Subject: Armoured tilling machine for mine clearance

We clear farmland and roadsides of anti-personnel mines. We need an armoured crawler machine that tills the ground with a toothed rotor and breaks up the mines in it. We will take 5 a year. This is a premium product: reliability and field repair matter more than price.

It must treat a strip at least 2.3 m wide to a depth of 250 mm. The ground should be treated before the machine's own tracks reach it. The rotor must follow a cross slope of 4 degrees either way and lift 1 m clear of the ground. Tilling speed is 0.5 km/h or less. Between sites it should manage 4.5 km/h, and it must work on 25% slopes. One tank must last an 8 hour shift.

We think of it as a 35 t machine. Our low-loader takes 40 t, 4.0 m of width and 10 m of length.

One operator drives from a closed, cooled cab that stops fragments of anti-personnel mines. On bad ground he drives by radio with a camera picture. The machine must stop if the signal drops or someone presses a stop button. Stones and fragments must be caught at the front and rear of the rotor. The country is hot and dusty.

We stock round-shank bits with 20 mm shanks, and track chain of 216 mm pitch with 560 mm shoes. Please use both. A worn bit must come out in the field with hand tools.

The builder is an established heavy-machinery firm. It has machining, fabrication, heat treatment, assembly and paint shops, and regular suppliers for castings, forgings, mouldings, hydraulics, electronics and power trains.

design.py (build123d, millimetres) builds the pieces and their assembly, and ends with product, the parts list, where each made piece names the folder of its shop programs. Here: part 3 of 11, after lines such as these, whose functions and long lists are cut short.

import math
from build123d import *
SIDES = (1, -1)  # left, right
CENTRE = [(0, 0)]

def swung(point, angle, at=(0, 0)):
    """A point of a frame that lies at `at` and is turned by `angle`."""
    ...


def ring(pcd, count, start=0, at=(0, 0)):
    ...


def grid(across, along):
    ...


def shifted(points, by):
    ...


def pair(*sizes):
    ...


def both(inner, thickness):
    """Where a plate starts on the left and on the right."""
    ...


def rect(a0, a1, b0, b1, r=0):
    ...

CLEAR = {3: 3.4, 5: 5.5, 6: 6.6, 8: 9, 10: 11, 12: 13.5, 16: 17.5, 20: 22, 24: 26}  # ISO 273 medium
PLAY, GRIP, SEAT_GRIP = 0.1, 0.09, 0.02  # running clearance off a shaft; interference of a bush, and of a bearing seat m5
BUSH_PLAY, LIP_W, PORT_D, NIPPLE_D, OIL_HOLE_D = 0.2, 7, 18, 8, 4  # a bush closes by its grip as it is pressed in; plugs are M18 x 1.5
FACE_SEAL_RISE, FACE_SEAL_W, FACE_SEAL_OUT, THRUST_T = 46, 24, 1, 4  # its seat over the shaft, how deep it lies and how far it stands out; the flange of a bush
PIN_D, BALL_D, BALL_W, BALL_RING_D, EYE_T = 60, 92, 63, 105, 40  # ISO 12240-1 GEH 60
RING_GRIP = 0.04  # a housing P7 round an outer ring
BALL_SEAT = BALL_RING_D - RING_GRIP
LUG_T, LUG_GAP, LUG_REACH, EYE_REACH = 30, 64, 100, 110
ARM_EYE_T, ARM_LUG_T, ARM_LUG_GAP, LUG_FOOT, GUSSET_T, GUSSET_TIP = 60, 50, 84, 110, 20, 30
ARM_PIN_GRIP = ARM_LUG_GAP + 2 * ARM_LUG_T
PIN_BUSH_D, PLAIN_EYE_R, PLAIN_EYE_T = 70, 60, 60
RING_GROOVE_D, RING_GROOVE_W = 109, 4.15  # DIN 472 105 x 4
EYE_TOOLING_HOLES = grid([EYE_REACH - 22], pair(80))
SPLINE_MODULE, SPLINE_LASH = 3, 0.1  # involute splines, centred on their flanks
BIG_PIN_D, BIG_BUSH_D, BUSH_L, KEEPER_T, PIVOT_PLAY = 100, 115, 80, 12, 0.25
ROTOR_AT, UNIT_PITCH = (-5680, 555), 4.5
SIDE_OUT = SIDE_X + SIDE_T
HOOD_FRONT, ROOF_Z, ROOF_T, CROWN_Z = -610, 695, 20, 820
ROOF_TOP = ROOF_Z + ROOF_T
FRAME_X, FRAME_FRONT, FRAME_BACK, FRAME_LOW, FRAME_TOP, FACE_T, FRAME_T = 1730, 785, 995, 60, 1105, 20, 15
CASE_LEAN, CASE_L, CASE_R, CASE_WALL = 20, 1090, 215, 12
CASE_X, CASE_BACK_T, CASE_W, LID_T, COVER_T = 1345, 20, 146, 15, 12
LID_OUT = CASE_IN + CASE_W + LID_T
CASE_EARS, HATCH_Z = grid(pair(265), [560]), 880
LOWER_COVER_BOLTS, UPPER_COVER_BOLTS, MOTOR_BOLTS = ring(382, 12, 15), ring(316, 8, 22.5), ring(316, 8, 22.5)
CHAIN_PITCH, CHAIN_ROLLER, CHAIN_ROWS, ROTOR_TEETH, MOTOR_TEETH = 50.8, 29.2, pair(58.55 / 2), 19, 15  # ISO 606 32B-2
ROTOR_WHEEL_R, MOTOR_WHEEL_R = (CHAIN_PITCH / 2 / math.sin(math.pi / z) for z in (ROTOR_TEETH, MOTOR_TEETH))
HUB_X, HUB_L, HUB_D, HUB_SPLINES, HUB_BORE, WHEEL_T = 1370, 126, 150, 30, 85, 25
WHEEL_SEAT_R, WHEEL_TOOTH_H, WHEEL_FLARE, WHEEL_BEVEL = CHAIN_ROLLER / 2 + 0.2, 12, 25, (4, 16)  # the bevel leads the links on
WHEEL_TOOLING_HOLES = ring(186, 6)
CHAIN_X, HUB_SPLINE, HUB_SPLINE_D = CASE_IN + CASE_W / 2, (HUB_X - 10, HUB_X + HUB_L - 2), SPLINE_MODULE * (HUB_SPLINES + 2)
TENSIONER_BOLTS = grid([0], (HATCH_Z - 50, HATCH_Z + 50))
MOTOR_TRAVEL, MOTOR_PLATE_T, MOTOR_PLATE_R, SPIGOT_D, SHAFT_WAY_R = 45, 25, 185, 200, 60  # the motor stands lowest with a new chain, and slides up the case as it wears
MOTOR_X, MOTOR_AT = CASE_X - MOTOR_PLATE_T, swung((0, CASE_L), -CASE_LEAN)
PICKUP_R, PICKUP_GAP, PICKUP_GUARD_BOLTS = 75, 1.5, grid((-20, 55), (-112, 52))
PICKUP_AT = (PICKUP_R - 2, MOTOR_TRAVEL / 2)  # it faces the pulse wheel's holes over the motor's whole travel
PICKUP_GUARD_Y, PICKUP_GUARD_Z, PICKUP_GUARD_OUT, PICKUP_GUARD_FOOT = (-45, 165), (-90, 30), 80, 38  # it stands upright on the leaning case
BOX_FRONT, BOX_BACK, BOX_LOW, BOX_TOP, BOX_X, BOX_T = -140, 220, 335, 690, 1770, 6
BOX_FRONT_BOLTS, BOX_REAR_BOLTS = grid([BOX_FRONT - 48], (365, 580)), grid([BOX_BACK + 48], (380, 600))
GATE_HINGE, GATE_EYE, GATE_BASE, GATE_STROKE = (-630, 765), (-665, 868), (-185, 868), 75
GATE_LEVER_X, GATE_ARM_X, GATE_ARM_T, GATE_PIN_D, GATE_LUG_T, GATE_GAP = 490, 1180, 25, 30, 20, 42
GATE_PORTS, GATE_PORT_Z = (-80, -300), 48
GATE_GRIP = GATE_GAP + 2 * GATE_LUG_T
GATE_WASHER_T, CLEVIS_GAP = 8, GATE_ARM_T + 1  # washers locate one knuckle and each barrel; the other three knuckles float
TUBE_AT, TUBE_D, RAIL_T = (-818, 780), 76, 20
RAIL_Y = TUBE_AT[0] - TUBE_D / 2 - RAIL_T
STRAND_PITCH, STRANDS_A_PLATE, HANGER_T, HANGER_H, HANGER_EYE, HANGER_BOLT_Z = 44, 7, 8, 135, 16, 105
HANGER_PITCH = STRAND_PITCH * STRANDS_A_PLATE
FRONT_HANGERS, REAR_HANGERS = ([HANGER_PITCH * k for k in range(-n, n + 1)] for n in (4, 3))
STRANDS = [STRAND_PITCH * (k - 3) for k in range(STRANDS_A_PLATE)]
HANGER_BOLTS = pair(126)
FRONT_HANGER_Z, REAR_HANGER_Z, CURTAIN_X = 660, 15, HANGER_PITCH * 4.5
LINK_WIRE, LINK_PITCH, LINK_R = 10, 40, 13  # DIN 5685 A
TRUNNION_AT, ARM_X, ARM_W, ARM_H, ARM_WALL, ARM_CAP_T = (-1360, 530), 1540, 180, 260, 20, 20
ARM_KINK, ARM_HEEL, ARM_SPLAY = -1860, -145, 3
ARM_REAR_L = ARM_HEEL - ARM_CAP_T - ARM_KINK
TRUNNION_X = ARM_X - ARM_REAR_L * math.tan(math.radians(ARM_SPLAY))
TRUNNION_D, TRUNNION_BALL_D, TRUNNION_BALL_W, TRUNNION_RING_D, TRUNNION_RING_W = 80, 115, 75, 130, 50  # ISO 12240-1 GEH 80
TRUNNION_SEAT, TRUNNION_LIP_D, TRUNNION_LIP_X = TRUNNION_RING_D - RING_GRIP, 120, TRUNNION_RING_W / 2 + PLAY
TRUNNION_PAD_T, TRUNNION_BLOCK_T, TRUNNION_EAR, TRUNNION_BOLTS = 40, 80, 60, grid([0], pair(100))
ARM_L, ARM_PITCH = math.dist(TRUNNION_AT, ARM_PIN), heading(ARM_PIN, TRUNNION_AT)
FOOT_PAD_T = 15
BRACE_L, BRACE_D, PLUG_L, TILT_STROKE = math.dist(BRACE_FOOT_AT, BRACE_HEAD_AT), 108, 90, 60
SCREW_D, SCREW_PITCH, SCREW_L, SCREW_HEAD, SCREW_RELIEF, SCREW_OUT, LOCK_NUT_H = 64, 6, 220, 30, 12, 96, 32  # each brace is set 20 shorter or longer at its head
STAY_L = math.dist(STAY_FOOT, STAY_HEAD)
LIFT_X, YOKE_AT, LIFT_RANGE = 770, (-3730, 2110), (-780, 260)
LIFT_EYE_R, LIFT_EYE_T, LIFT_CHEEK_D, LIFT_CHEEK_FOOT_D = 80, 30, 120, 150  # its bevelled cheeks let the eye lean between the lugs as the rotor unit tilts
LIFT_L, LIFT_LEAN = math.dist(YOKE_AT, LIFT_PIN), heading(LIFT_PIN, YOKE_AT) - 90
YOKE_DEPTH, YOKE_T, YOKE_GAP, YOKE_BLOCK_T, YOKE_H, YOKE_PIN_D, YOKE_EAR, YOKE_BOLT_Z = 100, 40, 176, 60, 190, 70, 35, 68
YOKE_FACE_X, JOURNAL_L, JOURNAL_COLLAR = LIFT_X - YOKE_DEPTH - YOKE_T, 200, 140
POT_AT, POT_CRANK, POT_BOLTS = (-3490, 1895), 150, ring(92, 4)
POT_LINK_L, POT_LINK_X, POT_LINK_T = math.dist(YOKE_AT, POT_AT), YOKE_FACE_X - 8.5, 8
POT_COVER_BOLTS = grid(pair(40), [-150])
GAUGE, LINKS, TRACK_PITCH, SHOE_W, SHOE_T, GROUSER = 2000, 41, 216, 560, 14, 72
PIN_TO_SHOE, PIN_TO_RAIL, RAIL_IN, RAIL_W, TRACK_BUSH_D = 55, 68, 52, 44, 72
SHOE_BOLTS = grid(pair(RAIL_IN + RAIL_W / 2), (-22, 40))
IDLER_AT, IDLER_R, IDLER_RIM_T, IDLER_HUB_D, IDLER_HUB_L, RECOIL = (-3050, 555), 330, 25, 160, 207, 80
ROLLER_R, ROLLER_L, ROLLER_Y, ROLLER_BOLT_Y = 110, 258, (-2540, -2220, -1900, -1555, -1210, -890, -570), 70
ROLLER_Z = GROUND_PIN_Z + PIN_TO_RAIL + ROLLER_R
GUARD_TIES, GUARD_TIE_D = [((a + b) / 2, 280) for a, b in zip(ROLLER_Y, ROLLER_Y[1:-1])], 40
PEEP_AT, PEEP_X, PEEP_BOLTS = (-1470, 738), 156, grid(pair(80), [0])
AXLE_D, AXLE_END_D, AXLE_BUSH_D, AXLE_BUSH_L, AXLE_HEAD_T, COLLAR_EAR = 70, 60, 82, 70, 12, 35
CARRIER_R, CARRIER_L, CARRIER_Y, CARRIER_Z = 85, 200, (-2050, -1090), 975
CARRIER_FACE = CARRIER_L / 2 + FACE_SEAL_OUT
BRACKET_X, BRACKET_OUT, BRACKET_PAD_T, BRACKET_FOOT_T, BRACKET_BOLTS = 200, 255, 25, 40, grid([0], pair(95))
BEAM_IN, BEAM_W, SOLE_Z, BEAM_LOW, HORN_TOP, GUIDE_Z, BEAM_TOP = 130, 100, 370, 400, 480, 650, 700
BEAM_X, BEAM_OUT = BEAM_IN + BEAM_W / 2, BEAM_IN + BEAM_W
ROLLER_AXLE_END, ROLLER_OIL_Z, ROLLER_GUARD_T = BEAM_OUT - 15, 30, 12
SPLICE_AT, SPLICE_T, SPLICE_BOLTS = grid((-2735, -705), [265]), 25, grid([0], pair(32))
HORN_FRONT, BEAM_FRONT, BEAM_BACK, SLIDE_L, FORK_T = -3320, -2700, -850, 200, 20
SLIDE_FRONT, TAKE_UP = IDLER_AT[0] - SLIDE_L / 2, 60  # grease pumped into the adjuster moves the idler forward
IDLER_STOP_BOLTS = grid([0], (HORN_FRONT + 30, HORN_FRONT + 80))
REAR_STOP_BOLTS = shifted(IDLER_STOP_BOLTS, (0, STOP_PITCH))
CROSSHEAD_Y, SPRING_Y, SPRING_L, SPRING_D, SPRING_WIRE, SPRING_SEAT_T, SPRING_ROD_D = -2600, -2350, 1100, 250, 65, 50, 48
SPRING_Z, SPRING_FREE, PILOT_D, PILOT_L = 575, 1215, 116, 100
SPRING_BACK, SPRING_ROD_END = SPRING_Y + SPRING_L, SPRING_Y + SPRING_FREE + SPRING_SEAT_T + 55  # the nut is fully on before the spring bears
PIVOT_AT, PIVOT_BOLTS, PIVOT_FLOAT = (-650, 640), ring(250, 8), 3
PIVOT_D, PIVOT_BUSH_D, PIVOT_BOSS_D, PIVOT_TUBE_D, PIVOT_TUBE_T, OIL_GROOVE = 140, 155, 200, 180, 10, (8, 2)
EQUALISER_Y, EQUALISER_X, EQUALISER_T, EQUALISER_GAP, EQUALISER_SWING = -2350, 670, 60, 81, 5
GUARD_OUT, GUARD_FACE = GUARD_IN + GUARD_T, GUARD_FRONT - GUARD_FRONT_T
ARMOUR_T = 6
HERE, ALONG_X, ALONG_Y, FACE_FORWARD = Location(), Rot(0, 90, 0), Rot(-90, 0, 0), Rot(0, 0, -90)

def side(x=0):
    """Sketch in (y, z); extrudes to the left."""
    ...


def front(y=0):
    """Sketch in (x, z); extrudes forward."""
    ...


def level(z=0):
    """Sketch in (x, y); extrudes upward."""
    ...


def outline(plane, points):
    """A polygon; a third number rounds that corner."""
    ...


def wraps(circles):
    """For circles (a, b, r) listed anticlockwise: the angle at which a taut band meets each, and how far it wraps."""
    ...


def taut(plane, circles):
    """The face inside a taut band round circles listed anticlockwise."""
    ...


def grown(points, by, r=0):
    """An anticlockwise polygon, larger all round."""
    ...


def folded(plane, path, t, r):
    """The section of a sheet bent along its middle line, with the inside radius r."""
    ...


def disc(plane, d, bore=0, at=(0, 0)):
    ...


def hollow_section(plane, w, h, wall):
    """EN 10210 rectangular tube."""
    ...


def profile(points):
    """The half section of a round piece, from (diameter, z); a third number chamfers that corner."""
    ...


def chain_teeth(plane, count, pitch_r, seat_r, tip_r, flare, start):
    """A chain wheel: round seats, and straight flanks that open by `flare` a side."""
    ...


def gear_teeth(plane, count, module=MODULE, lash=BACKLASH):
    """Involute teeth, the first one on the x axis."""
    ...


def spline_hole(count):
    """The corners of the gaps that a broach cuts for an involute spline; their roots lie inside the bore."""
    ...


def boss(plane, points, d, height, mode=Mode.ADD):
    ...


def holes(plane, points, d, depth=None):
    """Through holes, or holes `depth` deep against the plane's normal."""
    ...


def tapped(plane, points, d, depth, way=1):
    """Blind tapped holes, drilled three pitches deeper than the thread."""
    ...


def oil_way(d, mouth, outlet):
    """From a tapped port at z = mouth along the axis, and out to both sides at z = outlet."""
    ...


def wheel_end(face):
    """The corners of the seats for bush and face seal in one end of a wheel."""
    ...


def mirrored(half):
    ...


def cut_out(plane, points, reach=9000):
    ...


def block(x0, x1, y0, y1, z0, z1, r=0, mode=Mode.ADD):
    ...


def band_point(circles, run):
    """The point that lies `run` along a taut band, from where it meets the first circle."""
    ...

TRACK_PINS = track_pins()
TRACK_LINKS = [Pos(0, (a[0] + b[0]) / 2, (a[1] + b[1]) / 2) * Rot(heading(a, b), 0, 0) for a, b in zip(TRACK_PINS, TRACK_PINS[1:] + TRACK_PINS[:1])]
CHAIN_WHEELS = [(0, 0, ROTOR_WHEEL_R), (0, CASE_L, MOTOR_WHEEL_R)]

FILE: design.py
def make_upper_case_cover():
    with BuildPart() as piece:
        extrude(disc(side(LID_OUT), 352), COVER_T)
        holes(side(), UPPER_COVER_BOLTS, CLEAR[12])
        holes(side(), [PICKUP_AT], PORT_D)
        holes(side(), [swung(p, CASE_LEAN + UNIT_PITCH) for p in PICKUP_GUARD_BOLTS], 8)
    return piece.part


def make_speed_pickup():
    with BuildPart() as piece:
        boss(level(), CENTRE, PORT_D, HUB_X + HUB_L + KEEPER_T + PICKUP_GAP - LID_OUT - COVER_T)
        extrude(outline(level(), ring(27.7, 6)), 8)
        boss(level(8), CENTRE, PORT_D, 22)
    return piece.part


def make_pulse_wheel():
    with BuildPart() as piece:
        extrude(disc(level(), 2 * PICKUP_R + 50, CLEAR[20]), KEEPER_T)  # it also keeps the hub on the motor shaft
        holes(level(), ring(2 * PICKUP_R, 10), 24.5)
    return piece.part


def make_pickup_guard():
    with BuildPart() as piece:
        foot, (low, high), (start, end) = LID_OUT + COVER_T + 2, PICKUP_GUARD_Z, PICKUP_GUARD_Y
        top = foot + PICKUP_GUARD_OUT
        extrude(folded(front(end), [(foot, low - PICKUP_GUARD_FOOT), (foot, low), (top, low), (top, high), (foot, high), (foot, high + PICKUP_GUARD_FOOT)], 4, 4), end - start)
        cut_out(level(), rect(foot - 3, foot + 14, 80, end + 1))  # the feet end short of the cover's bolts
        holes(side(), PICKUP_GUARD_BOLTS, CLEAR[8])
    return piece.part


def make_pickup_guard_end():
    with BuildPart() as piece:
        extrude(outline(front(PICKUP_GUARD_Y[0]), rect(LID_OUT + COVER_T + 1, LID_OUT + COVER_T + PICKUP_GUARD_OUT + 4, PICKUP_GUARD_Z[0] - 2, PICKUP_GUARD_Z[1] + 2, 8)), 4)
    return piece.part


def make_oil_plug():
    with BuildPart() as piece:
        revolve(profile([(0, -12), (PORT_D, -12), (PORT_D, 0), (23, 0), (23, 4), (0, 4)]))
        extrude(outline(level(4), ring(19.6, 6)), 8)
    return piece.part


def make_grease_nipple():
    with BuildPart() as piece:
        revolve(profile([(0, -8), (NIPPLE_D, -8), (NIPPLE_D, 0), (5, 0), (5, 7), (6.5, 8), (6.5, 11, 1.5), (0, 11)]))
        extrude(outline(level(), ring(12.7, 6)), 4)
    return piece.part


def make_breather_plug():
    with BuildPart() as piece:
        revolve(profile([(0, -12), (PORT_D, -12), (PORT_D, 0), (14, 0), (14, 14), (26, 14), (26, 24, 3), (0, 24)]))
        extrude(outline(level(), ring(27.7, 6)), 8)
    return piece.part


def make_shoulder_screw():
    with BuildPart() as piece:
        revolve(profile([(0, -11), (10, -11), (10, 0), (12, 0), (12, POT_LINK_T + 1), (0, POT_LINK_T + 1)]))
        extrude(outline(level(POT_LINK_T + 1), ring(19.6, 6)), 6)
    return piece.part


def make_chain_wheel_hub():
    with BuildPart() as piece:
        revolve(profile([(HUB_BORE, HUB_X, 1), (HUB_D - 0.2, HUB_X, 1), (HUB_D - 0.2, HUB_X + HUB_L, 1), (HUB_BORE, HUB_X + HUB_L, 1)]))
        cut_out(level(), spline_hole(HUB_SPLINES))
    return piece.part


def make_chain_wheel_blank(pitch_r):
    with BuildPart() as piece:
        tip, half, (wide, high) = 2 * (pitch_r + WHEEL_TOOTH_H), WHEEL_T / 2, WHEEL_BEVEL
        revolve(profile(mirrored([(HUB_D, half, 1), (tip - 2 * high, half), (tip, half - wide)])))
    return piece.part


def make_chain_wheel(count, pitch_r):
    with BuildPart() as piece:
        add(make_chain_wheel_blank(pitch_r))
        extrude(chain_teeth(level(), count, pitch_r, WHEEL_SEAT_R, pitch_r + WHEEL_TOOTH_H + 2, WHEEL_FLARE, 0), WHEEL_T, both=True, mode=Mode.INTERSECT)
        holes(level(), WHEEL_TOOLING_HOLES, CLEAR[6])
    return piece.part


def make_rotor_chain_wheel():
    return make_chain_wheel(ROTOR_TEETH, ROTOR_WHEEL_R)


def make_motor_chain_wheel():
    return make_chain_wheel(MOTOR_TEETH, MOTOR_WHEEL_R)


def make_roller_chain():
    with BuildPart() as piece:
        rollers, start = [], 0
        for wheel, (_, wrap), teeth in zip(CHAIN_WHEELS, wraps(CHAIN_WHEELS), (ROTOR_TEETH, MOTOR_TEETH)):
            seated = [start + 2 * math.pi * wheel[2] * k / teeth for k in range(teeth // 2 + 1)]
            start += wheel[2] * math.radians(wrap) + math.sqrt(CASE_L**2 - (ROTOR_WHEEL_R - MOTOR_WHEEL_R) ** 2)
            rollers += seated + [seated[-1] + (start - seated[-1]) * k / 22 for k in range(1, 22)]
        for x, width in [(x, 14) for x in both(CHAIN_ROWS[0] + 15.5, 14)] + [(15.5 - CHAIN_ROWS[0], 2 * CHAIN_ROWS[0] - 31)]:
            outer, inner = (taut(side(CHAIN_X + x), [(y, z, r + plate) for y, z, r in CHAIN_WHEELS]) for plate in pair(21))
            extrude(outer - inner, width, dir=(1, 0, 0))
        for row in CHAIN_ROWS:
            boss(side(CHAIN_X + row - 15.5), [band_point(CHAIN_WHEELS, run) for run in rollers], CHAIN_ROLLER, 31)
    return piece.part


def make_chain_tensioner():
    with BuildPart() as piece:
        block(-43, 43, -CASE_R, 50 - CASE_R, HATCH_Z - 78, HATCH_Z + 78)  # on the slack front strand
        slack = [(0, 0, ROTOR_WHEEL_R + CHAIN_ROLLER / 2), (0, CASE_L, MOTOR_WHEEL_R + CHAIN_ROLLER / 2)]
        shoe = outline(side(), rect(10 - CASE_R, 80 - CASE_R, HATCH_Z - 75, HATCH_Z + 75, 30)) - taut(side(), slack)
        extrude([Pos(row, 0, 0) * shoe for row in CHAIN_ROWS], 12, both=True)
        tapped(front(-CASE_R), TENSIONER_BOLTS, 10, 22)
    return piece.part


def make_rotor_motor():
    with BuildPart() as piece:
        revolve(profile([(0, 900), (250, 900, 15), (250, 1010), (280, 1020), (280, 1150), (262, 1160), (262, 1250), (280, 1260), (280, MOTOR_X - 20), (350, MOTOR_X - 20), (350, MOTOR_X), (SPIGOT_D - PLAY, MOTOR_X),
                         (SPIGOT_D - PLAY, MOTOR_X + 18, 1), (110.2, MOTOR_X + 18), (110.2, 1300.2), (200.2, 1300.2), (200.2, 1039.8), (0, 1039.8)]))
        block(-150, 0, -105, 105, 905, 1000, 12)  # port block, SAE J518 1 1/4
        boss(level(900), grid([-105], pair(55)), 66, -45)
        boss(front(150), [(-105, 950)], 46, 300)  # cross-port reliefs
        boss(level(900), [(40, 0)], 40, -35)
        holes(level(), MOTOR_BOLTS, CLEAR[16])
        screws = ring(262, 10, 18)[:4] + ring(262, 10, 18)[6:]
        boss(level(935), screws, 38, 215)  # ribs for the screws of the end cover
        extrude([outline(level(935), ring(27.7, 6, at=p)) for p in screws], -10)
    return piece.part


def make_rotor_motor_shaft():
    with BuildPart() as piece:
        revolve(profile([(0, 1040), (200, 1040), (200, 1300), (110, 1300), (110, HUB_X), (0, HUB_X)]))
        extrude(gear_teeth(level(HUB_X), HUB_SPLINES, SPLINE_MODULE, SPLINE_LASH), HUB_SPLINE[1] - HUB_X)
        tapped(level(HUB_SPLINE[1]), CENTRE, 20, 40)
    return piece.part

def make_box_guard():
    with BuildPart() as piece:
        wall, lid, outer = SIDE_OUT + BOX_T / 2, LID_OUT + BOX_T / 2, BOX_X - BOX_T / 2
        path = [(wall, BOX_FRONT - 70), (wall, BOX_FRONT), (outer, BOX_FRONT), (outer, BOX_BACK), (lid, BOX_BACK), (lid, BOX_BACK + 70)]
        extrude(folded(level(BOX_LOW), path, BOX_T, 8), BOX_TOP - BOX_LOW - 25)
        holes(side(), BOX_FRONT_BOLTS + BOX_REAR_BOLTS, CLEAR[12])
    return piece.part


def make_box_guard_top():
    with BuildPart() as piece:
        near, far = BOX_FRONT - BOX_T / 2, BOX_BACK + BOX_T / 2
        extrude(outline(level(BOX_TOP - 25), [(SIDE_OUT + 14, near), (BOX_X, near, 14), (BOX_X, far, 14), (LID_OUT + 4, far), (LID_OUT + 4, -5), (SIDE_OUT + 14, -5)]), BOX_T)
    return piece.part


# ---------------------------------------------------------------- front guard and curtains
def make_gate_hinge_lug():
    with BuildPart() as piece:
        extrude(taut(side(), [(*GATE_HINGE, 36), (HOOD_FRONT, ROOF_TOP, 0), (HOOD_FRONT + 110, ROOF_TOP, 0), (HOOD_FRONT + 110, ROOF_TOP + 20, 0)]), GATE_LUG_T)
        holes(side(), [GATE_HINGE], GATE_PIN_D)
    return piece.part


def make_gate_cylinder_lug():
    with BuildPart() as piece:
        extrude(taut(side(), [(*GATE_BASE, 32), (GATE_BASE[0] - 36, CROWN_Z, 0), (GATE_BASE[0] + 80, CROWN_Z, 0)]), GATE_LUG_T)
        holes(side(), [GATE_BASE], GATE_PIN_D)
    return piece.part


def make_gate_arm():
    with BuildPart() as piece:
        extrude(taut(side(), [(*GATE_HINGE, 40), (TUBE_AT[0], TUBE_AT[1] + 32, 0), (TUBE_AT[0], TUBE_AT[1] - 32, 0)]), GATE_ARM_T / 2, both=True)
        holes(side(), [TUBE_AT], TUBE_D)
        holes(side(), [GATE_HINGE], GATE_PIN_D)
    return piece.part


def make_gate_lever():
    with BuildPart() as piece:
        extrude(taut(side(), [(*GATE_HINGE, 40), (TUBE_AT[0], TUBE_AT[1] + 32, 0), (TUBE_AT[0], TUBE_AT[1] - 32, 0)]), GATE_ARM_T / 2, both=True)
        extrude(taut(side(), [(*GATE_HINGE, 36), (*GATE_EYE, 29)]), GATE_ARM_T / 2, both=True)
        holes(side(), [TUBE_AT], TUBE_D)
        holes(side(), [GATE_HINGE, GATE_EYE], GATE_PIN_D)
    return piece.part


def make_gate_tube():
    with BuildPart() as piece:
        extrude(disc(side(), TUBE_D, TUBE_D - 16), CURTAIN_X, both=True)
    return piece.part


def make_gate_rail():
    with BuildPart() as piece:
        block(-CURTAIN_X, CURTAIN_X, RAIL_Y, RAIL_Y + RAIL_T, FRONT_HANGER_Z + HANGER_BOLT_Z - 25, FRONT_HANGER_Z + HANGER_H)
        holes(front(), [(x + dx, FRONT_HANGER_Z + HANGER_BOLT_Z) for x, dx in grid(FRONT_HANGERS, HANGER_BOLTS)], 12)
    return piece.part


def make_gate_washer():
    with BuildPart() as piece:
        extrude(disc(level(GATE_GAP / 2 - GATE_WASHER_T), 56, GATE_PIN_D + 0.5), GATE_WASHER_T)  # a pack of shim washers, shared between the two sides to suit
    return piece.part


def make_gate_pin():
    with BuildPart() as piece:
        d, end = GATE_PIN_D - 2 * PLAY, GATE_GRIP / 2
        revolve(profile([(0, end + 6), (40, end + 6, 1), (40, end), (d, end), (d, -end - 7, 1.5), (0, -end - 7)]))
        extrude(disc(level(-end - 1.9), 40, 28.6), 1.6, mode=Mode.SUBTRACT)  # DIN 471 groove
    return piece.part


def make_circlip_30():
    with BuildPart() as piece:
        extrude(disc(level(-GATE_GRIP / 2 - 1.85), 36, 28.6), 1.5)
        cut_out(level(), rect(-2, 2, 0, 20))
    return piece.part


def make_gate_cylinder_barrel():
    with BuildPart() as piece:
        extrude(taut(side(), [(0, 0, 30), (-50, 25, 0), (-50, -25, 0)]), GATE_ARM_T / 2, both=True)
        boss(front(-45), CENTRE, 76, 290)
        boss(level(30), grid([0], GATE_PORTS), 26, GATE_PORT_Z - 20)  # banjo unions
        boss(front(-280 + GATE_STROKE + 40), CENTRE, 63, GATE_STROKE + 41, Mode.SUBTRACT)
        boss(front(-280), CENTRE, 35 + PLAY, 60, Mode.SUBTRACT)
        holes(side(), CENTRE, GATE_PIN_D)
    return piece.part


def make_gate_cylinder_rod():
    with BuildPart() as piece:
        eye = GATE_EYE[0] - GATE_BASE[0]
        extrude(taut(side(), [(eye, 0, 29), (eye + 66, -22, 0), (eye + 66, 22, 0)]), GATE_GRIP / 2, both=True)
        cut_out(level(), rect(-CLEVIS_GAP / 2, CLEVIS_GAP / 2, eye - 40, eye + 44))
        boss(front(-240), CENTRE, 35, -eye - 300)
        boss(front(-240), CENTRE, 63 - PLAY, 40)
        holes(side(), [(eye, 0)], GATE_PIN_D)
    return piece.part


def make_chain_hanger():
    with BuildPart() as piece:
        extrude(outline(front(), rect(2 - HANGER_PITCH / 2, HANGER_PITCH / 2 - 2, 0, HANGER_H, 4)), HANGER_T)
        holes(front(), grid(STRANDS, [HANGER_EYE]), 16)
        holes(front(), grid(HANGER_BOLTS, [HANGER_BOLT_Z]), CLEAR[12])
    return piece.part


def make_strand(links):
    """Round-link chain hanging from the middle of its top link's bow; that is a quick link, closed by a screwed sleeve."""
    straight = LINK_PITCH + LINK_WIRE - 2 * LINK_R
    with BuildPart() as link:
        bows = ring(2 * LINK_R / math.cos(math.pi / 12), 12, 15)
        path = Wire.make_polygon([(0, LINK_R, -straight / 2)] + [(0, *p) for p in bows[:6] + shifted(bows[6:], (0, -straight))])
        sweep(outline(level(-straight / 2), ring(LINK_WIRE, 6, 30, (0, LINK_R))), path, transition=Transition.RIGHT)
    with BuildPart() as quick_link:
        add(link.part)
        extrude(outline(level(-1), ring(16, 6, 0, (0, LINK_R))), 2 - straight)
    return Compound([quick_link.part.solid()] + [Pos(0, 0, -k * LINK_PITCH) * Rot(0, 0, 90 * k) * link.part.solid() for k in range(1, links)])


# ---------------------------------------------------------------- push arms and braces
def make_arm_front_box():
    with BuildPart() as piece:
        extrude(hollow_section(front(ARM_KINK - ARM_CAP_T), ARM_W, ARM_H, ARM_WALL), ARM_L + ARM_KINK - EYE_REACH - 2 * ARM_CAP_T, dir=(0, -1, 0))
    return piece.part


def make_arm_rear_box():
    with BuildPart() as piece:
        extrude(hollow_section(front(), ARM_W, ARM_H, ARM_WALL), ARM_REAR_L, both=True)
        Box(3 * ARM_W, ARM_REAR_L, 2 * ARM_H, rotation=(0, 0, -ARM_SPLAY), mode=Mode.INTERSECT)
    return piece.part


def make_arm_diaphragm():
    with BuildPart() as piece:
        extrude(outline(front(), rect(-ARM_W / 2, ARM_W / 2, -ARM_H / 2, ARM_H / 2, 1.5 * ARM_WALL)), ARM_CAP_T)
        holes(front(), [(52, 0)], 7)  # vent
    return piece.part


def make_arm_joint_plate():
    with BuildPart() as piece:
        extrude(outline(front(), rect(15 - ARM_W / 2, ARM_W / 2 - 15, 15 - ARM_H / 2, ARM_H / 2 - 15, 15)), ARM_CAP_T)  # it backs the butt weld that fills the groove between the boxes
        holes(front(), [(52, 0)], 7)  # vent
    return piece.part


def make_arm_eye_blank():
    with BuildPart() as piece:
        extrude(taut(side(), [(0, 0, 80), (EYE_REACH, -125, 0), (EYE_REACH, 125, 0)]), ARM_EYE_T / 2, both=True)
        holes(side(), CENTRE, BALL_SEAT)
        holes(side(), EYE_TOOLING_HOLES, CLEAR[6])
    return piece.part


def make_arm_eye():
    with BuildPart() as piece:
        add(make_arm_eye_blank())
        for x in both(EYE_T / 2, RING_GROOVE_W):
            boss(side(x), CENTRE, RING_GROOVE_D, RING_GROOVE_W, Mode.SUBTRACT)  # a circlip each side of the ring takes the side load
    return piece.part


def make_circlip_105():
    with BuildPart() as piece:
        extrude(disc(level(EYE_T / 2 + PLAY), RING_GROOVE_D, 92), 4)
        cut_out(level(), rect(-12, 12, 0, RING_GROOVE_D))
    return piece.part


def make_arm_lug():
    with BuildPart() as piece:
        extrude(taut(side(), [(0, 0, 65), (-GUSSET_TIP, LUG_FOOT, 0), (-LUG_REACH, LUG_FOOT, 0), (-LUG_REACH, -LUG_FOOT, 0), (-GUSSET_TIP, -LUG_FOOT, 0)]), ARM_LUG_T)
        holes(side(), CENTRE, PIN_BUSH_D)
    return piece.part


def make_fork_gusset():
    with BuildPart() as piece:
        tip, foot = ARM_PIN_GRIP / 2 + 15, FRAME_X - ARM_X - 30
        extrude(outline(level(), [(-foot, -LUG_REACH), (foot, -LUG_REACH), (tip, -GUSSET_TIP, 10), (-tip, -GUSSET_TIP, 10)]), GUSSET_T)  # one above and one below box the two lugs in
    return piece.part


def make_lug_bush():
    with BuildPart() as piece:
        face, seat, end, d = LUG_GAP / 2, ARM_LUG_GAP / 2, ARM_PIN_GRIP / 2 - 1, PIN_BUSH_D + RING_GRIP
        revolve(profile([(PIN_D, face), (82, face, 1), (82, seat), (d, seat), (d, end, 1), (PIN_D, end, 1)]))  # its flange takes the thrust of the ball
    return piece.part


def make_arm_pin():
    with BuildPart() as piece:
        d, end = PIN_D - PLAY, ARM_PIN_GRIP / 2
        revolve(profile([(0, end + KEEPER_T), (90, end + KEEPER_T, 1.5), (90, end), (d, end), (d, -end, 2), (0, -end)]))
        tapped(level(-end), CENTRE, 20, 40, -1)
    return piece.part


def make_foot_pad():
    with BuildPart() as piece:
        block(-80, 80, -LUG_FOOT - 15, LUG_FOOT + 15, -LUG_REACH - FOOT_PAD_T, -LUG_REACH, 15)
    return piece.part


def make_arm_step():
    with BuildPart() as piece:
        block(-50, 50, -240, 240, 0, 20, 10)
    return piece.part


def make_trunnion_block():
    with BuildPart() as piece:
        extrude(outline(side(), rect(-125, 125, ARM_HEEL, 0)), TRUNNION_BLOCK_T / 2, both=True)
        holes(side(), CENTRE, TRUNNION_LIP_D)
        boss(side(-TRUNNION_LIP_X), CENTRE, TRUNNION_SEAT, TRUNNION_BLOCK_T, Mode.SUBTRACT)  # its lip holds the ring one way, that of the cap the other
        tapped(level(), TRUNNION_BOLTS, 24, 50)
    return piece.part


def make_trunnion_cap():
    with BuildPart() as piece:
        extrude(outline(side(), [(-125, 0), (125, 0), (125, TRUNNION_EAR), (76, TRUNNION_EAR), (45, 100, 40), (-45, 100, 40), (-76, TRUNNION_EAR), (-125, TRUNNION_EAR)]), TRUNNION_BLOCK_T / 2, both=True)
        holes(side(), CENTRE, TRUNNION_LIP_D)
        boss(side(TRUNNION_LIP_X), CENTRE, TRUNNION_SEAT, -TRUNNION_BLOCK_T, Mode.SUBTRACT)
        holes(level(), TRUNNION_BOLTS, CLEAR[24])
    return piece.part


def make_trunnion_outer_ring():
    with BuildPart() as piece:
        extrude(disc(level(), TRUNNION_RING_D), TRUNNION_RING_W / 2, both=True)
        Sphere((TRUNNION_BALL_D + PLAY) / 2, mode=Mode.SUBTRACT)
    return piece.part


def make_trunnion_ball():
    with BuildPart() as piece:
        Sphere(TRUNNION_BALL_D / 2)
        extrude(disc(level(), 2 * TRUNNION_BALL_D, TRUNNION_D), TRUNNION_BALL_W / 2, both=True, mode=Mode.INTERSECT)
    return piece.part


def make_brace_tube():
    with BuildPart() as piece:
        extrude(disc(front(), BRACE_D, BRACE_D - 28), (BRACE_L - SCREW_OUT) / 2 - EYE_REACH - PLUG_L, both=True)
    return piece.part


def make_centre_brace_tube():
    with BuildPart() as piece:
        extrude(disc(front(), BRACE_D, BRACE_D - 28), (STAY_L - SCREW_OUT) / 2 - EYE_REACH - PLUG_L, both=True)
    return piece.part


def make_brace_plug():
    with BuildPart() as piece:
        revolve(profile([(0, 0), (BRACE_D + 10, 0, 3), (BRACE_D + 10, PLUG_L, 3), (BRACE_D - 29, PLUG_L), (BRACE_D - 29, PLUG_L + 30, 2), (0, PLUG_L + 30)]))
    return piece.part


def make_brace_nut():
    with BuildPart() as piece:
        revolve(profile([(SCREW_D, 0), (BRACE_D + 10, 0, 3), (BRACE_D + 10, PLUG_L, 3), (BRACE_D - 29, PLUG_L), (BRACE_D - 29, PLUG_L + 10, 2), (SCREW_D, PLUG_L + 10)]))
    return piece.part


def make_brace_screw():
    with BuildPart() as piece:
        neck = SCREW_HEAD + SCREW_RELIEF
        revolve(profile([(0, 0), (BRACE_D + 10, 0, 3), (BRACE_D + 10, SCREW_HEAD, 3), (SCREW_D - 8, SCREW_HEAD), (SCREW_D - 8, neck), (SCREW_D, neck), (SCREW_D, SCREW_L, 4), (0, SCREW_L)]))
    return piece.part


def make_brace_lock_nut():
    with BuildPart() as piece:
        extrude(outline(level(SCREW_OUT), ring(109.7, 6)), -LOCK_NUT_H)
        holes(level(), CENTRE, SCREW_D)
    return piece.part


def make_tilt_cylinder_barrel():
    with BuildPart() as piece:
        extrude(taut(side(), [(0, 0, PLAIN_EYE_R), (160, -55, 0), (160, 55, 0)]), PLAIN_EYE_T / 2, both=True)
        boss(front(800), CENTRE, 184, 650)
        boss(front(860), CENTRE, 210, 60)
        boss(level(-80), grid([0], (260, 740)), 40, -45)
        boss(front(720 + TILT_STROKE), CENTRE, 150, 2 * TILT_STROKE + 90, Mode.SUBTRACT)
        boss(front(860), CENTRE, 70 + PLAY, 100, Mode.SUBTRACT)
        holes(side(), CENTRE, PIN_BUSH_D)
        holes(front(-PLAIN_EYE_R), CENTRE, NIPPLE_D, PLAIN_EYE_R)
    return piece.part


def make_tilt_cylinder_rod():
    with BuildPart() as piece:
        extrude(taut(side(), [(BRACE_L, 0, 80), (BRACE_L - EYE_REACH - 10, 28, 0), (BRACE_L - EYE_REACH - 10, -28, 0)]), EYE_T / 2, both=True)
        boss(front(BRACE_L - EYE_REACH), CENTRE, 70, BRACE_L - EYE_REACH - 700)
        boss(front(720), CENTRE, 150 - PLAY, 90)
        holes(side(), [(BRACE_L, 0)], BALL_SEAT)
    return piece.part


# ---------------------------------------------------------------- lift cylinders and yokes
def make_lift_cylinder_barrel():
    with BuildPart() as piece:
        revolve(profile([(0, -500), (146, -500, 4), (146, -420), (136, -416), (136, -70), (170, -70, 3), (170, 70, 3), (136, 70), (136, 1100), (144, 1104), (144, 1210, 10), (0, 1210)]))
        boss(front(YOKE_GAP / 2 - 0.5), CENTRE, 96, YOKE_GAP - 1)
        boss(front(YOKE_GAP / 2 + YOKE_BLOCK_T + 3), CENTRE, YOKE_PIN_D - 2 * PLAY, YOKE_GAP + 2 * YOKE_BLOCK_T + 6)
        for z in (-460, 230, 640, 1150):
            block(-28, 28, 55, 125, z - 25, z + 25, 6)  # ports and pipe clips
        for s in SIDES:
            extrude(outline(side(s * 28), rect(66, 125, 600, 1180, 12)), 4, dir=(s, 0, 0))  # pipe guards
            extrude([outline(side(s * 32), ring(20.8, 6, at=(100, z))) for z in (640, 1150)], 7.5, dir=(s, 0, 0))
        boss(level(230), [(0, 100)], 30, 920)
        boss(level(180 - LIFT_RANGE[1]), CENTRE, 100, LIFT_RANGE[1] - LIFT_RANGE[0] + 80, Mode.SUBTRACT)
        boss(level(-500), CENTRE, 70 + PLAY, 500, Mode.SUBTRACT)
    return piece.part


def make_lift_cylinder_rod():
    with BuildPart() as piece:
        extrude(taut(side(), [(0, -LIFT_L, LIFT_EYE_R), (28, EYE_REACH + 10 - LIFT_L, 0), (-28, EYE_REACH + 10 - LIFT_L, 0)]), LIFT_EYE_T / 2, both=True)
        cheeks = profile(mirrored([(0, EYE_T / 2), (LIFT_CHEEK_D, EYE_T / 2), (LIFT_CHEEK_FOOT_D, LIFT_EYE_T / 2)]))
        revolve(Pos(0, 0, -LIFT_L) * ALONG_X * cheeks, Axis((0, 0, -LIFT_L), X))
        boss(level(EYE_REACH - LIFT_L), CENTRE, 70, LIFT_L - EYE_REACH + 200)
        boss(level(180), CENTRE, 100 - PLAY, 80)
        holes(side(), [(0, -LIFT_L)], BALL_SEAT)
    return piece.part


def make_yoke_plate():
    with BuildPart() as piece:
        half = YOKE_GAP / 2 + YOKE_BLOCK_T + 10
        extrude(outline(side(-YOKE_DEPTH - YOKE_T), rect(-half, half, -YOKE_H / 2 - 20, YOKE_H / 2 + 20, 12)), YOKE_T)
        extrude(taut(side(-YOKE_DEPTH - YOKE_T), [(0, POT_CRANK, 18), (-50, 80, 0), (50, 80, 0)]), YOKE_T)
        holes(side(), CENTRE, JOURNAL_COLLAR)
        holes(side(), [(0, POT_CRANK)], 10)
    return piece.part


def make_yoke_journal():
    with BuildPart() as piece:
        d, collar = BIG_PIN_D - BUSH_PLAY, JOURNAL_COLLAR - 0.2
        revolve(profile([(0, -JOURNAL_L), (d, -JOURNAL_L, 2), (d, 0), (collar, 0), (collar, YOKE_T - 12, 1), (0, YOKE_T - 12)]))
        tapped(level(-JOURNAL_L), CENTRE, 20, 40, -1)
    return piece.part


def make_yoke_block():
    with BuildPart() as piece:
        extrude(outline(side(), [(-70, -YOKE_DEPTH), (70, -YOKE_DEPTH), (YOKE_H / 2, -60, 30), (YOKE_H / 2, 0), (-YOKE_H / 2, 0), (-YOKE_H / 2, -60, 30)]), YOKE_BLOCK_T / 2, both=True)
        holes(side(), CENTRE, YOKE_PIN_D)
        tapped(level(), grid([0], pair(YOKE_BOLT_Z)), 20, 42)
    return piece.part


def make_yoke_cap():
    with BuildPart() as piece:
        extrude(outline(side(), [(-YOKE_H / 2, 0), (YOKE_H / 2, 0), (YOKE_H / 2, YOKE_EAR, 6), (48, YOKE_EAR), (28, 62, 30), (-28, 62, 30), (-48, YOKE_EAR), (-YOKE_H / 2, YOKE_EAR, 6)]), YOKE_BLOCK_T / 2, both=True)
        holes(side(), CENTRE, YOKE_PIN_D)
        holes(level(), grid([0], pair(YOKE_BOLT_Z)), CLEAR[20])
        holes(level(), CENTRE, NIPPLE_D)
    return piece.part


def make_yoke_boss():
    with BuildPart() as piece:
        inner, outer = YOKE_FACE_X - JOURNAL_L + 0.5, YOKE_FACE_X - 0.5
        revolve(profile([(BIG_BUSH_D, inner), (169.5, inner, 2), (169.5, GUARD_OUT), (230, GUARD_OUT), (230, outer, 12), (BIG_BUSH_D, outer, 1)]))  # the room between its bushes is packed with grease
    return piece.part


def make_potentiometer():
    with BuildPart() as piece:
        revolve(profile([(0, 0), (110, 0), (110, 12, 1), (70, 12), (70, 44, 3), (16.1, 44), (16.1, 34.1), (40.1, 34.1), (40.1, 13.9), (0, 13.9)]))
        holes(level(), POT_BOLTS, CLEAR[8])
    return piece.part


def make_potentiometer_lever():
    with BuildPart() as piece:
        extrude(taut(side(POT_LINK_X - 12.5 - GUARD_OUT), [(0, 0, 16), (0, POT_CRANK, 12)]), 12)
        boss(side(14), CENTRE, 16, 50)
        boss(side(14), CENTRE, 40, 20)
        holes(side(), [(0, POT_CRANK)], 10)
    return piece.part


def make_sensor_link():
    with BuildPart() as piece:
        extrude(taut(side(), [(0, 0, 14), (POT_LINK_L, 0, 14)]), POT_LINK_T)
        holes(side(), [(0, 0), (POT_LINK_L, 0)], 12.1)
    return piece.part


def make_potentiometer_cover():
    with BuildPart() as piece:
        extrude(folded(front(), [(2, -175), (2, -115), (100, -115), (100, 65)], 4, 5), 70, both=True)
        holes(side(), POT_COVER_BOLTS, CLEAR[12])
    return piece.part


# ---------------------------------------------------------------- tracks
def make_track_chain():
    with BuildPart() as piece:
        windows = [at * outline(side(), rect(-48, 58, 30 - PIN_TO_SHOE, 30)) for at in TRACK_LINKS]
        links = outline(side(), grown(TRACK_PINS, PIN_TO_SHOE)) - outline(side(), grown(TRACK_PINS, -PIN_TO_RAIL)) - windows
        extrude([Pos(x, 0, 0) * links for x in both(RAIL_IN, RAIL_W)], RAIL_W, dir=(1, 0, 0))
        boss(side(-RAIL_IN), TRACK_PINS, TRACK_BUSH_D, 2 * RAIL_IN)
        for x in both(RAIL_IN + RAIL_W, 5):
            boss(side(x), TRACK_PINS, 46, 5)
        extrude([at * disc(level(-PIN_TO_SHOE), 20.5, at=p) for at in TRACK_LINKS for p in SHOE_BOLTS], 30, mode=Mode.SUBTRACT)
    return piece.part


def make_track_shoe():
    with BuildPart() as piece:
        extrude(outline(side(), [(-106, 0), (-106, -SHOE_T), (-92, -SHOE_T), (-82, -SHOE_T - GROUSER), (-66, -SHOE_T - GROUSER), (-54, -SHOE_T), (106, -SHOE_T), (106, 0)]), SHOE_W / 2, both=True)
        holes(level(), SHOE_BOLTS, CLEAR[20])
    return piece.part


def make_track_nut():
    with BuildPart() as piece:
        block(-15, 15, -15, 15, 0, 18)
        holes(level(), CENTRE, 20)
    return piece.part


def make_sole_bar():
    with BuildPart() as piece:
        block(-BEAM_W / 2, BEAM_W / 2, HORN_FRONT, -470, SOLE_Z, BEAM_LOW)
        holes(level(), [(0, y + dy) for y, dy in grid(ROLLER_Y, pair(ROLLER_BOLT_Y))], 20)
        holes(level(), IDLER_STOP_BOLTS + REAR_STOP_BOLTS, CLEAR[20])
    return piece.part


def make_track_beam():
    with BuildPart() as piece:
        extrude(hollow_section(front(), BEAM_W, BEAM_TOP - BEAM_LOW, 12), BEAM_BACK - BEAM_FRONT, dir=(0, -1, 0))
    return piece.part


def make_idler_horn():
    with BuildPart() as piece:
        block(-BEAM_W / 2, BEAM_W / 2, HORN_FRONT, BEAM_FRONT - 20, BEAM_LOW, HORN_TOP)
        holes(level(), IDLER_STOP_BOLTS + REAR_STOP_BOLTS, CLEAR[20])
    return piece.part


def make_beam_end():
    with BuildPart() as piece:
        block(-BEAM_W / 2, BEAM_W / 2, BEAM_FRONT - 20, BEAM_FRONT, BEAM_LOW, BEAM_TOP)
        holes(front(), [(0, HORN_TOP + 40)], 22)  # vent
    return piece.part


def make_idler_guide():
    with BuildPart() as piece:
        block(-BEAM_W / 2, BEAM_W / 2, HORN_FRONT, BEAM_FRONT - 20, GUIDE_Z, BEAM_TOP)
        holes(level(), IDLER_STOP_BOLTS + REAR_STOP_BOLTS, CLEAR[20])
    return piece.part


def make_idler_stop():
    with BuildPart() as piece:
        block(-30, 30, HORN_FRONT, SLIDE_FRONT - TAKE_UP, HORN_TOP, GUIDE_Z)
        tapped(level(GUIDE_Z), IDLER_STOP_BOLTS, 20, 38)
        tapped(level(HORN_TOP), IDLER_STOP_BOLTS, 20, 38, -1)  # it ties the guide down to the horn
    return piece.part


def make_pivot_cheek():
    with BuildPart() as piece:
        extrude(taut(side(), [(*PIVOT_AT, 150), (BEAM_BACK, BEAM_TOP, 0), (BEAM_BACK, BEAM_LOW, 0), (PIVOT_AT[0] + 160, BEAM_LOW, 0)]), BEAM_W / 2, both=True)
        holes(side(), [PIVOT_AT], PIVOT_BUSH_D)
        for s in SIDES:
            tapped(side(s * BEAM_W / 2), shifted(PIVOT_BOLTS, PIVOT_AT), 16, 30, s)
    return piece.part


def make_pivot_tube():
    with BuildPart() as piece:
        extrude(disc(side(), PIVOT_TUBE_D, PIVOT_TUBE_D - 2 * PIVOT_TUBE_T), BEAM_IN, both=True)  # it makes one oil bath of both bushes and the cover
    return piece.part


def make_pivot_cover():
    with BuildPart() as piece:
        revolve(profile([(0, 40), (176, 40), (176, 0, 1), (296, 0), (296, 20, 2), (210, 20), (198, 52, 3), (0, 52)]))
        holes(level(), PIVOT_BOLTS, CLEAR[16])
        holes(level(), CENTRE, PORT_D)  # oil plug
    return piece.part


def make_spring_bulkhead():
    with BuildPart() as piece:
        block(-BEAM_IN, BEAM_IN, 0, SPRING_SEAT_T, SPRING_Z - 110, SPRING_Z + 110)
        holes(front(), [(0, SPRING_Z)], SPRING_ROD_D + 2)
    return piece.part


def make_spring_pilot():
    with BuildPart() as piece:
        revolve(profile([(SPRING_ROD_D + 4, 0), (PILOT_D, 0, 5), (PILOT_D, PILOT_L, 8), (SPRING_ROD_D + 4, PILOT_L)]))  # the weld lies in its chamfer
    return piece.part


def make_spring_cover():
    with BuildPart() as piece:
        extrude(folded(front(BEAM_BACK - 30), [(-152, BEAM_TOP), (-152, 800), (152, 800), (152, BEAM_TOP)], 8, 18), 1760)
        cut_out(level(), rect(-60, 60, CROSSHEAD_Y + 60, CROSSHEAD_Y + 200, 25))  # for the grease gun
        cut_out(level(), rect(-110, 110, SPRING_BACK + 40, SPRING_BACK + 240, 25))  # for the spanner
        cut_out(side(), shifted(rect(-58, 58, -18, 18, 16), PEEP_AT))
        holes(side(), shifted(PEEP_BOLTS, PEEP_AT), 10)
    return piece.part


def make_spring_cover_lid():
    with BuildPart() as piece:
        extrude(taut(side(), [(-82, 0, 18), (0, 0, 34), (82, 0, 18), (0, 0, 34)]), ARMOUR_T)
        holes(side(), PEEP_BOLTS, CLEAR[10])
    return piece.part


def make_roller_guard():
    with BuildPart() as piece:
        extrude(outline(side(), [(HORN_FRONT, BEAM_LOW), (HORN_FRONT + 170, 185, 60), (-620, 185, 60), (-470, 260), (-470, BEAM_LOW)]), ROLLER_GUARD_T)
        for y in ROLLER_Y:
            half = 125 if y < ROLLER_Y[-1] else 75
            cut_out(side(), [(y - half + 40, 255, 20), (y + half - 40, 255, 20), (y + half, 362, 10), (y - half, 362, 10)])
        holes(side(), GUARD_TIES, CLEAR[20])
        holes(side(), [p for at in SPLICE_AT for p in shifted(SPLICE_BOLTS, at)], 16)
    return piece.part


def make_guard_splice():
    with BuildPart() as piece:
        extrude(outline(side(), rect(-48, 48, -65, 65, 12)), SPLICE_T)
        holes(side(), SPLICE_BOLTS, CLEAR[16])
    return piece.part


def make_guard_tie():
    with BuildPart() as piece:
        extrude(disc(side(), GUARD_TIE_D), BEAM_OUT, both=True)
        for s in SIDES:
            tapped(side(s * BEAM_OUT), CENTRE, 20, 36, s)
    return piece.part


def make_equaliser_lug():
    with BuildPart() as piece:
        reach = GAUGE / 2 - BEAM_OUT - EQUALISER_X
        extrude(taut(front(), [(0, 0, 58), (reach, -222, 0), (reach, 42, 0)]), 12.5, both=True)
        holes(front(), CENTRE, PIN_D)
    return piece.part


def make_trunnion_pad():
    with BuildPart() as piece:
        extrude(outline(side(), rect(-200, 200, BEAM_LOW + 18, BEAM_TOP - 18, 30)), TRUNNION_PAD_T)
    return piece.part


def make_trunnion():
    with BuildPart() as piece:
        foot, seat = GAUGE / 2 + BEAM_OUT + TRUNNION_PAD_T - TRUNNION_X, TRUNNION_BALL_W / 2
        revolve(profile([(0, foot), (220, foot), (220, foot + 30, 3), (160, foot + 30), (120, -110), (92, -70), (92, -seat), (TRUNNION_D - PLAY, -seat), (TRUNNION_D - PLAY, seat - 1, 1), (0, seat - 1)]))
        tapped(level(seat - 1), CENTRE, 20, 40)
    return piece.part


def make_track_roller():
    with BuildPart() as piece:
        revolve(profile(mirrored([*wheel_end(ROLLER_L / 2), (150, ROLLER_L / 2), (160, 122), (2 * ROLLER_R + 36, 122, 3), (2 * ROLLER_R + 36, 108), (2 * ROLLER_R, 102)])))
    return piece.part


def make_axle_bush():
    with BuildPart() as piece:
        face, end, d = THRUST_T - FACE_SEAL_W, -FACE_SEAL_W - AXLE_BUSH_L, AXLE_BUSH_D + GRIP
        revolve(profile([(AXLE_D, end), (d, end, 1), (d, -FACE_SEAL_W), (92, -FACE_SEAL_W), (92, face), (AXLE_D, face, 1)]))  # the room between two bushes holds their oil
    return piece.part


def make_roller_axle():
    with BuildPart() as piece:
        revolve(profile(mirrored([(0, ROLLER_AXLE_END), (AXLE_END_D + GRIP, ROLLER_AXLE_END, 2), (AXLE_END_D + GRIP, BEAM_IN), (AXLE_D - BUSH_PLAY, BEAM_IN, 1)])))
        oil_way(PORT_D, ROLLER_AXLE_END, ROLLER_OIL_Z)
    return piece.part


def make_roller_collar():
    with BuildPart() as piece:
        top = SOLE_Z - ROLLER_Z
        extrude(outline(side(), [(-94, top), (-94, top - COLLAR_EAR), (-46, top - COLLAR_EAR), (-46, -46, 44), (46, -46, 44), (46, top - COLLAR_EAR), (94, top - COLLAR_EAR), (94, top)]), BEAM_W / 2, both=True)
        holes(side(), CENTRE, AXLE_END_D)
        holes(level(), grid([0], pair(ROLLER_BOLT_Y)), CLEAR[20])
    return piece.part


def make_carrier_pad():
    with BuildPart() as piece:
        block(-40, 40, -130, 130, 0, BRACKET_PAD_T, 8)
        holes(level(), BRACKET_BOLTS, 20)
    return piece.part

def make_carrier_foot():
    with BuildPart() as piece:
        block(-40, 40, -125, 125, 0, BRACKET_FOOT_T, 20)
        holes(level(), BRACKET_BOLTS, CLEAR[20])
    return piece.part


def make_carrier_bracket():
    with BuildPart() as piece:
        foot, nose = BEAM_TOP + BRACKET_PAD_T + BRACKET_FOOT_T, CARRIER_FACE
        extrude(outline(front(), [(BRACKET_X - 35, foot), (BRACKET_X + 32, foot), (BRACKET_OUT, foot + 70, 150), (BRACKET_OUT, CARRIER_Z + 48, 10), (nose, CARRIER_Z + 48), (nose, CARRIER_Z - 48),
                                  (BRACKET_X - 10, CARRIER_Z - 48, 25), (BRACKET_X - 10, foot + 70, 100)]), 45, both=True)
        holes(side(), [(0, CARRIER_Z)], AXLE_END_D)
    return piece.part


def make_carrier_roller():
    with BuildPart() as piece:
        revolve(profile(mirrored([*wheel_end(CARRIER_L / 2), (2 * CARRIER_R, CARRIER_L / 2, 3), (2 * CARRIER_R, 46), (2 * CARRIER_R + 30, 40)])))
    return piece.part


def make_carrier_pin():
    with BuildPart() as piece:
        top, end = -CARRIER_FACE - AXLE_HEAD_T, BRACKET_OUT - 1
        revolve(profile([(0, top), (90, top, 2), (90, -CARRIER_FACE), (AXLE_D - BUSH_PLAY, -CARRIER_FACE), (AXLE_D - BUSH_PLAY, CARRIER_FACE, 1), (AXLE_END_D - PLAY, CARRIER_FACE),
                         (AXLE_END_D - PLAY, end, 1.5), (0, end)]))
        tapped(level(end), CENTRE, 20, 40)
        oil_way(PORT_D, top, 0)
    return piece.part


def make_idler_rim():
    with BuildPart() as piece:
        extrude(disc(side(), 2 * IDLER_R, 2 * (IDLER_R - IDLER_RIM_T)), RAIL_IN + RAIL_W, both=True)
    return piece.part


def make_idler_flange():
    with BuildPart() as piece:
        extrude(disc(side(), 2 * IDLER_R + 50, 2 * IDLER_R + 0.3), 40, both=True)
    return piece.part


def make_idler_web():
    with BuildPart() as piece:
        extrude(disc(side(), 2 * (IDLER_R - IDLER_RIM_T) - 0.3, IDLER_HUB_D + 0.4), 15)
        holes(side(), [(200, 0)], 15)  # vent
    return piece.part
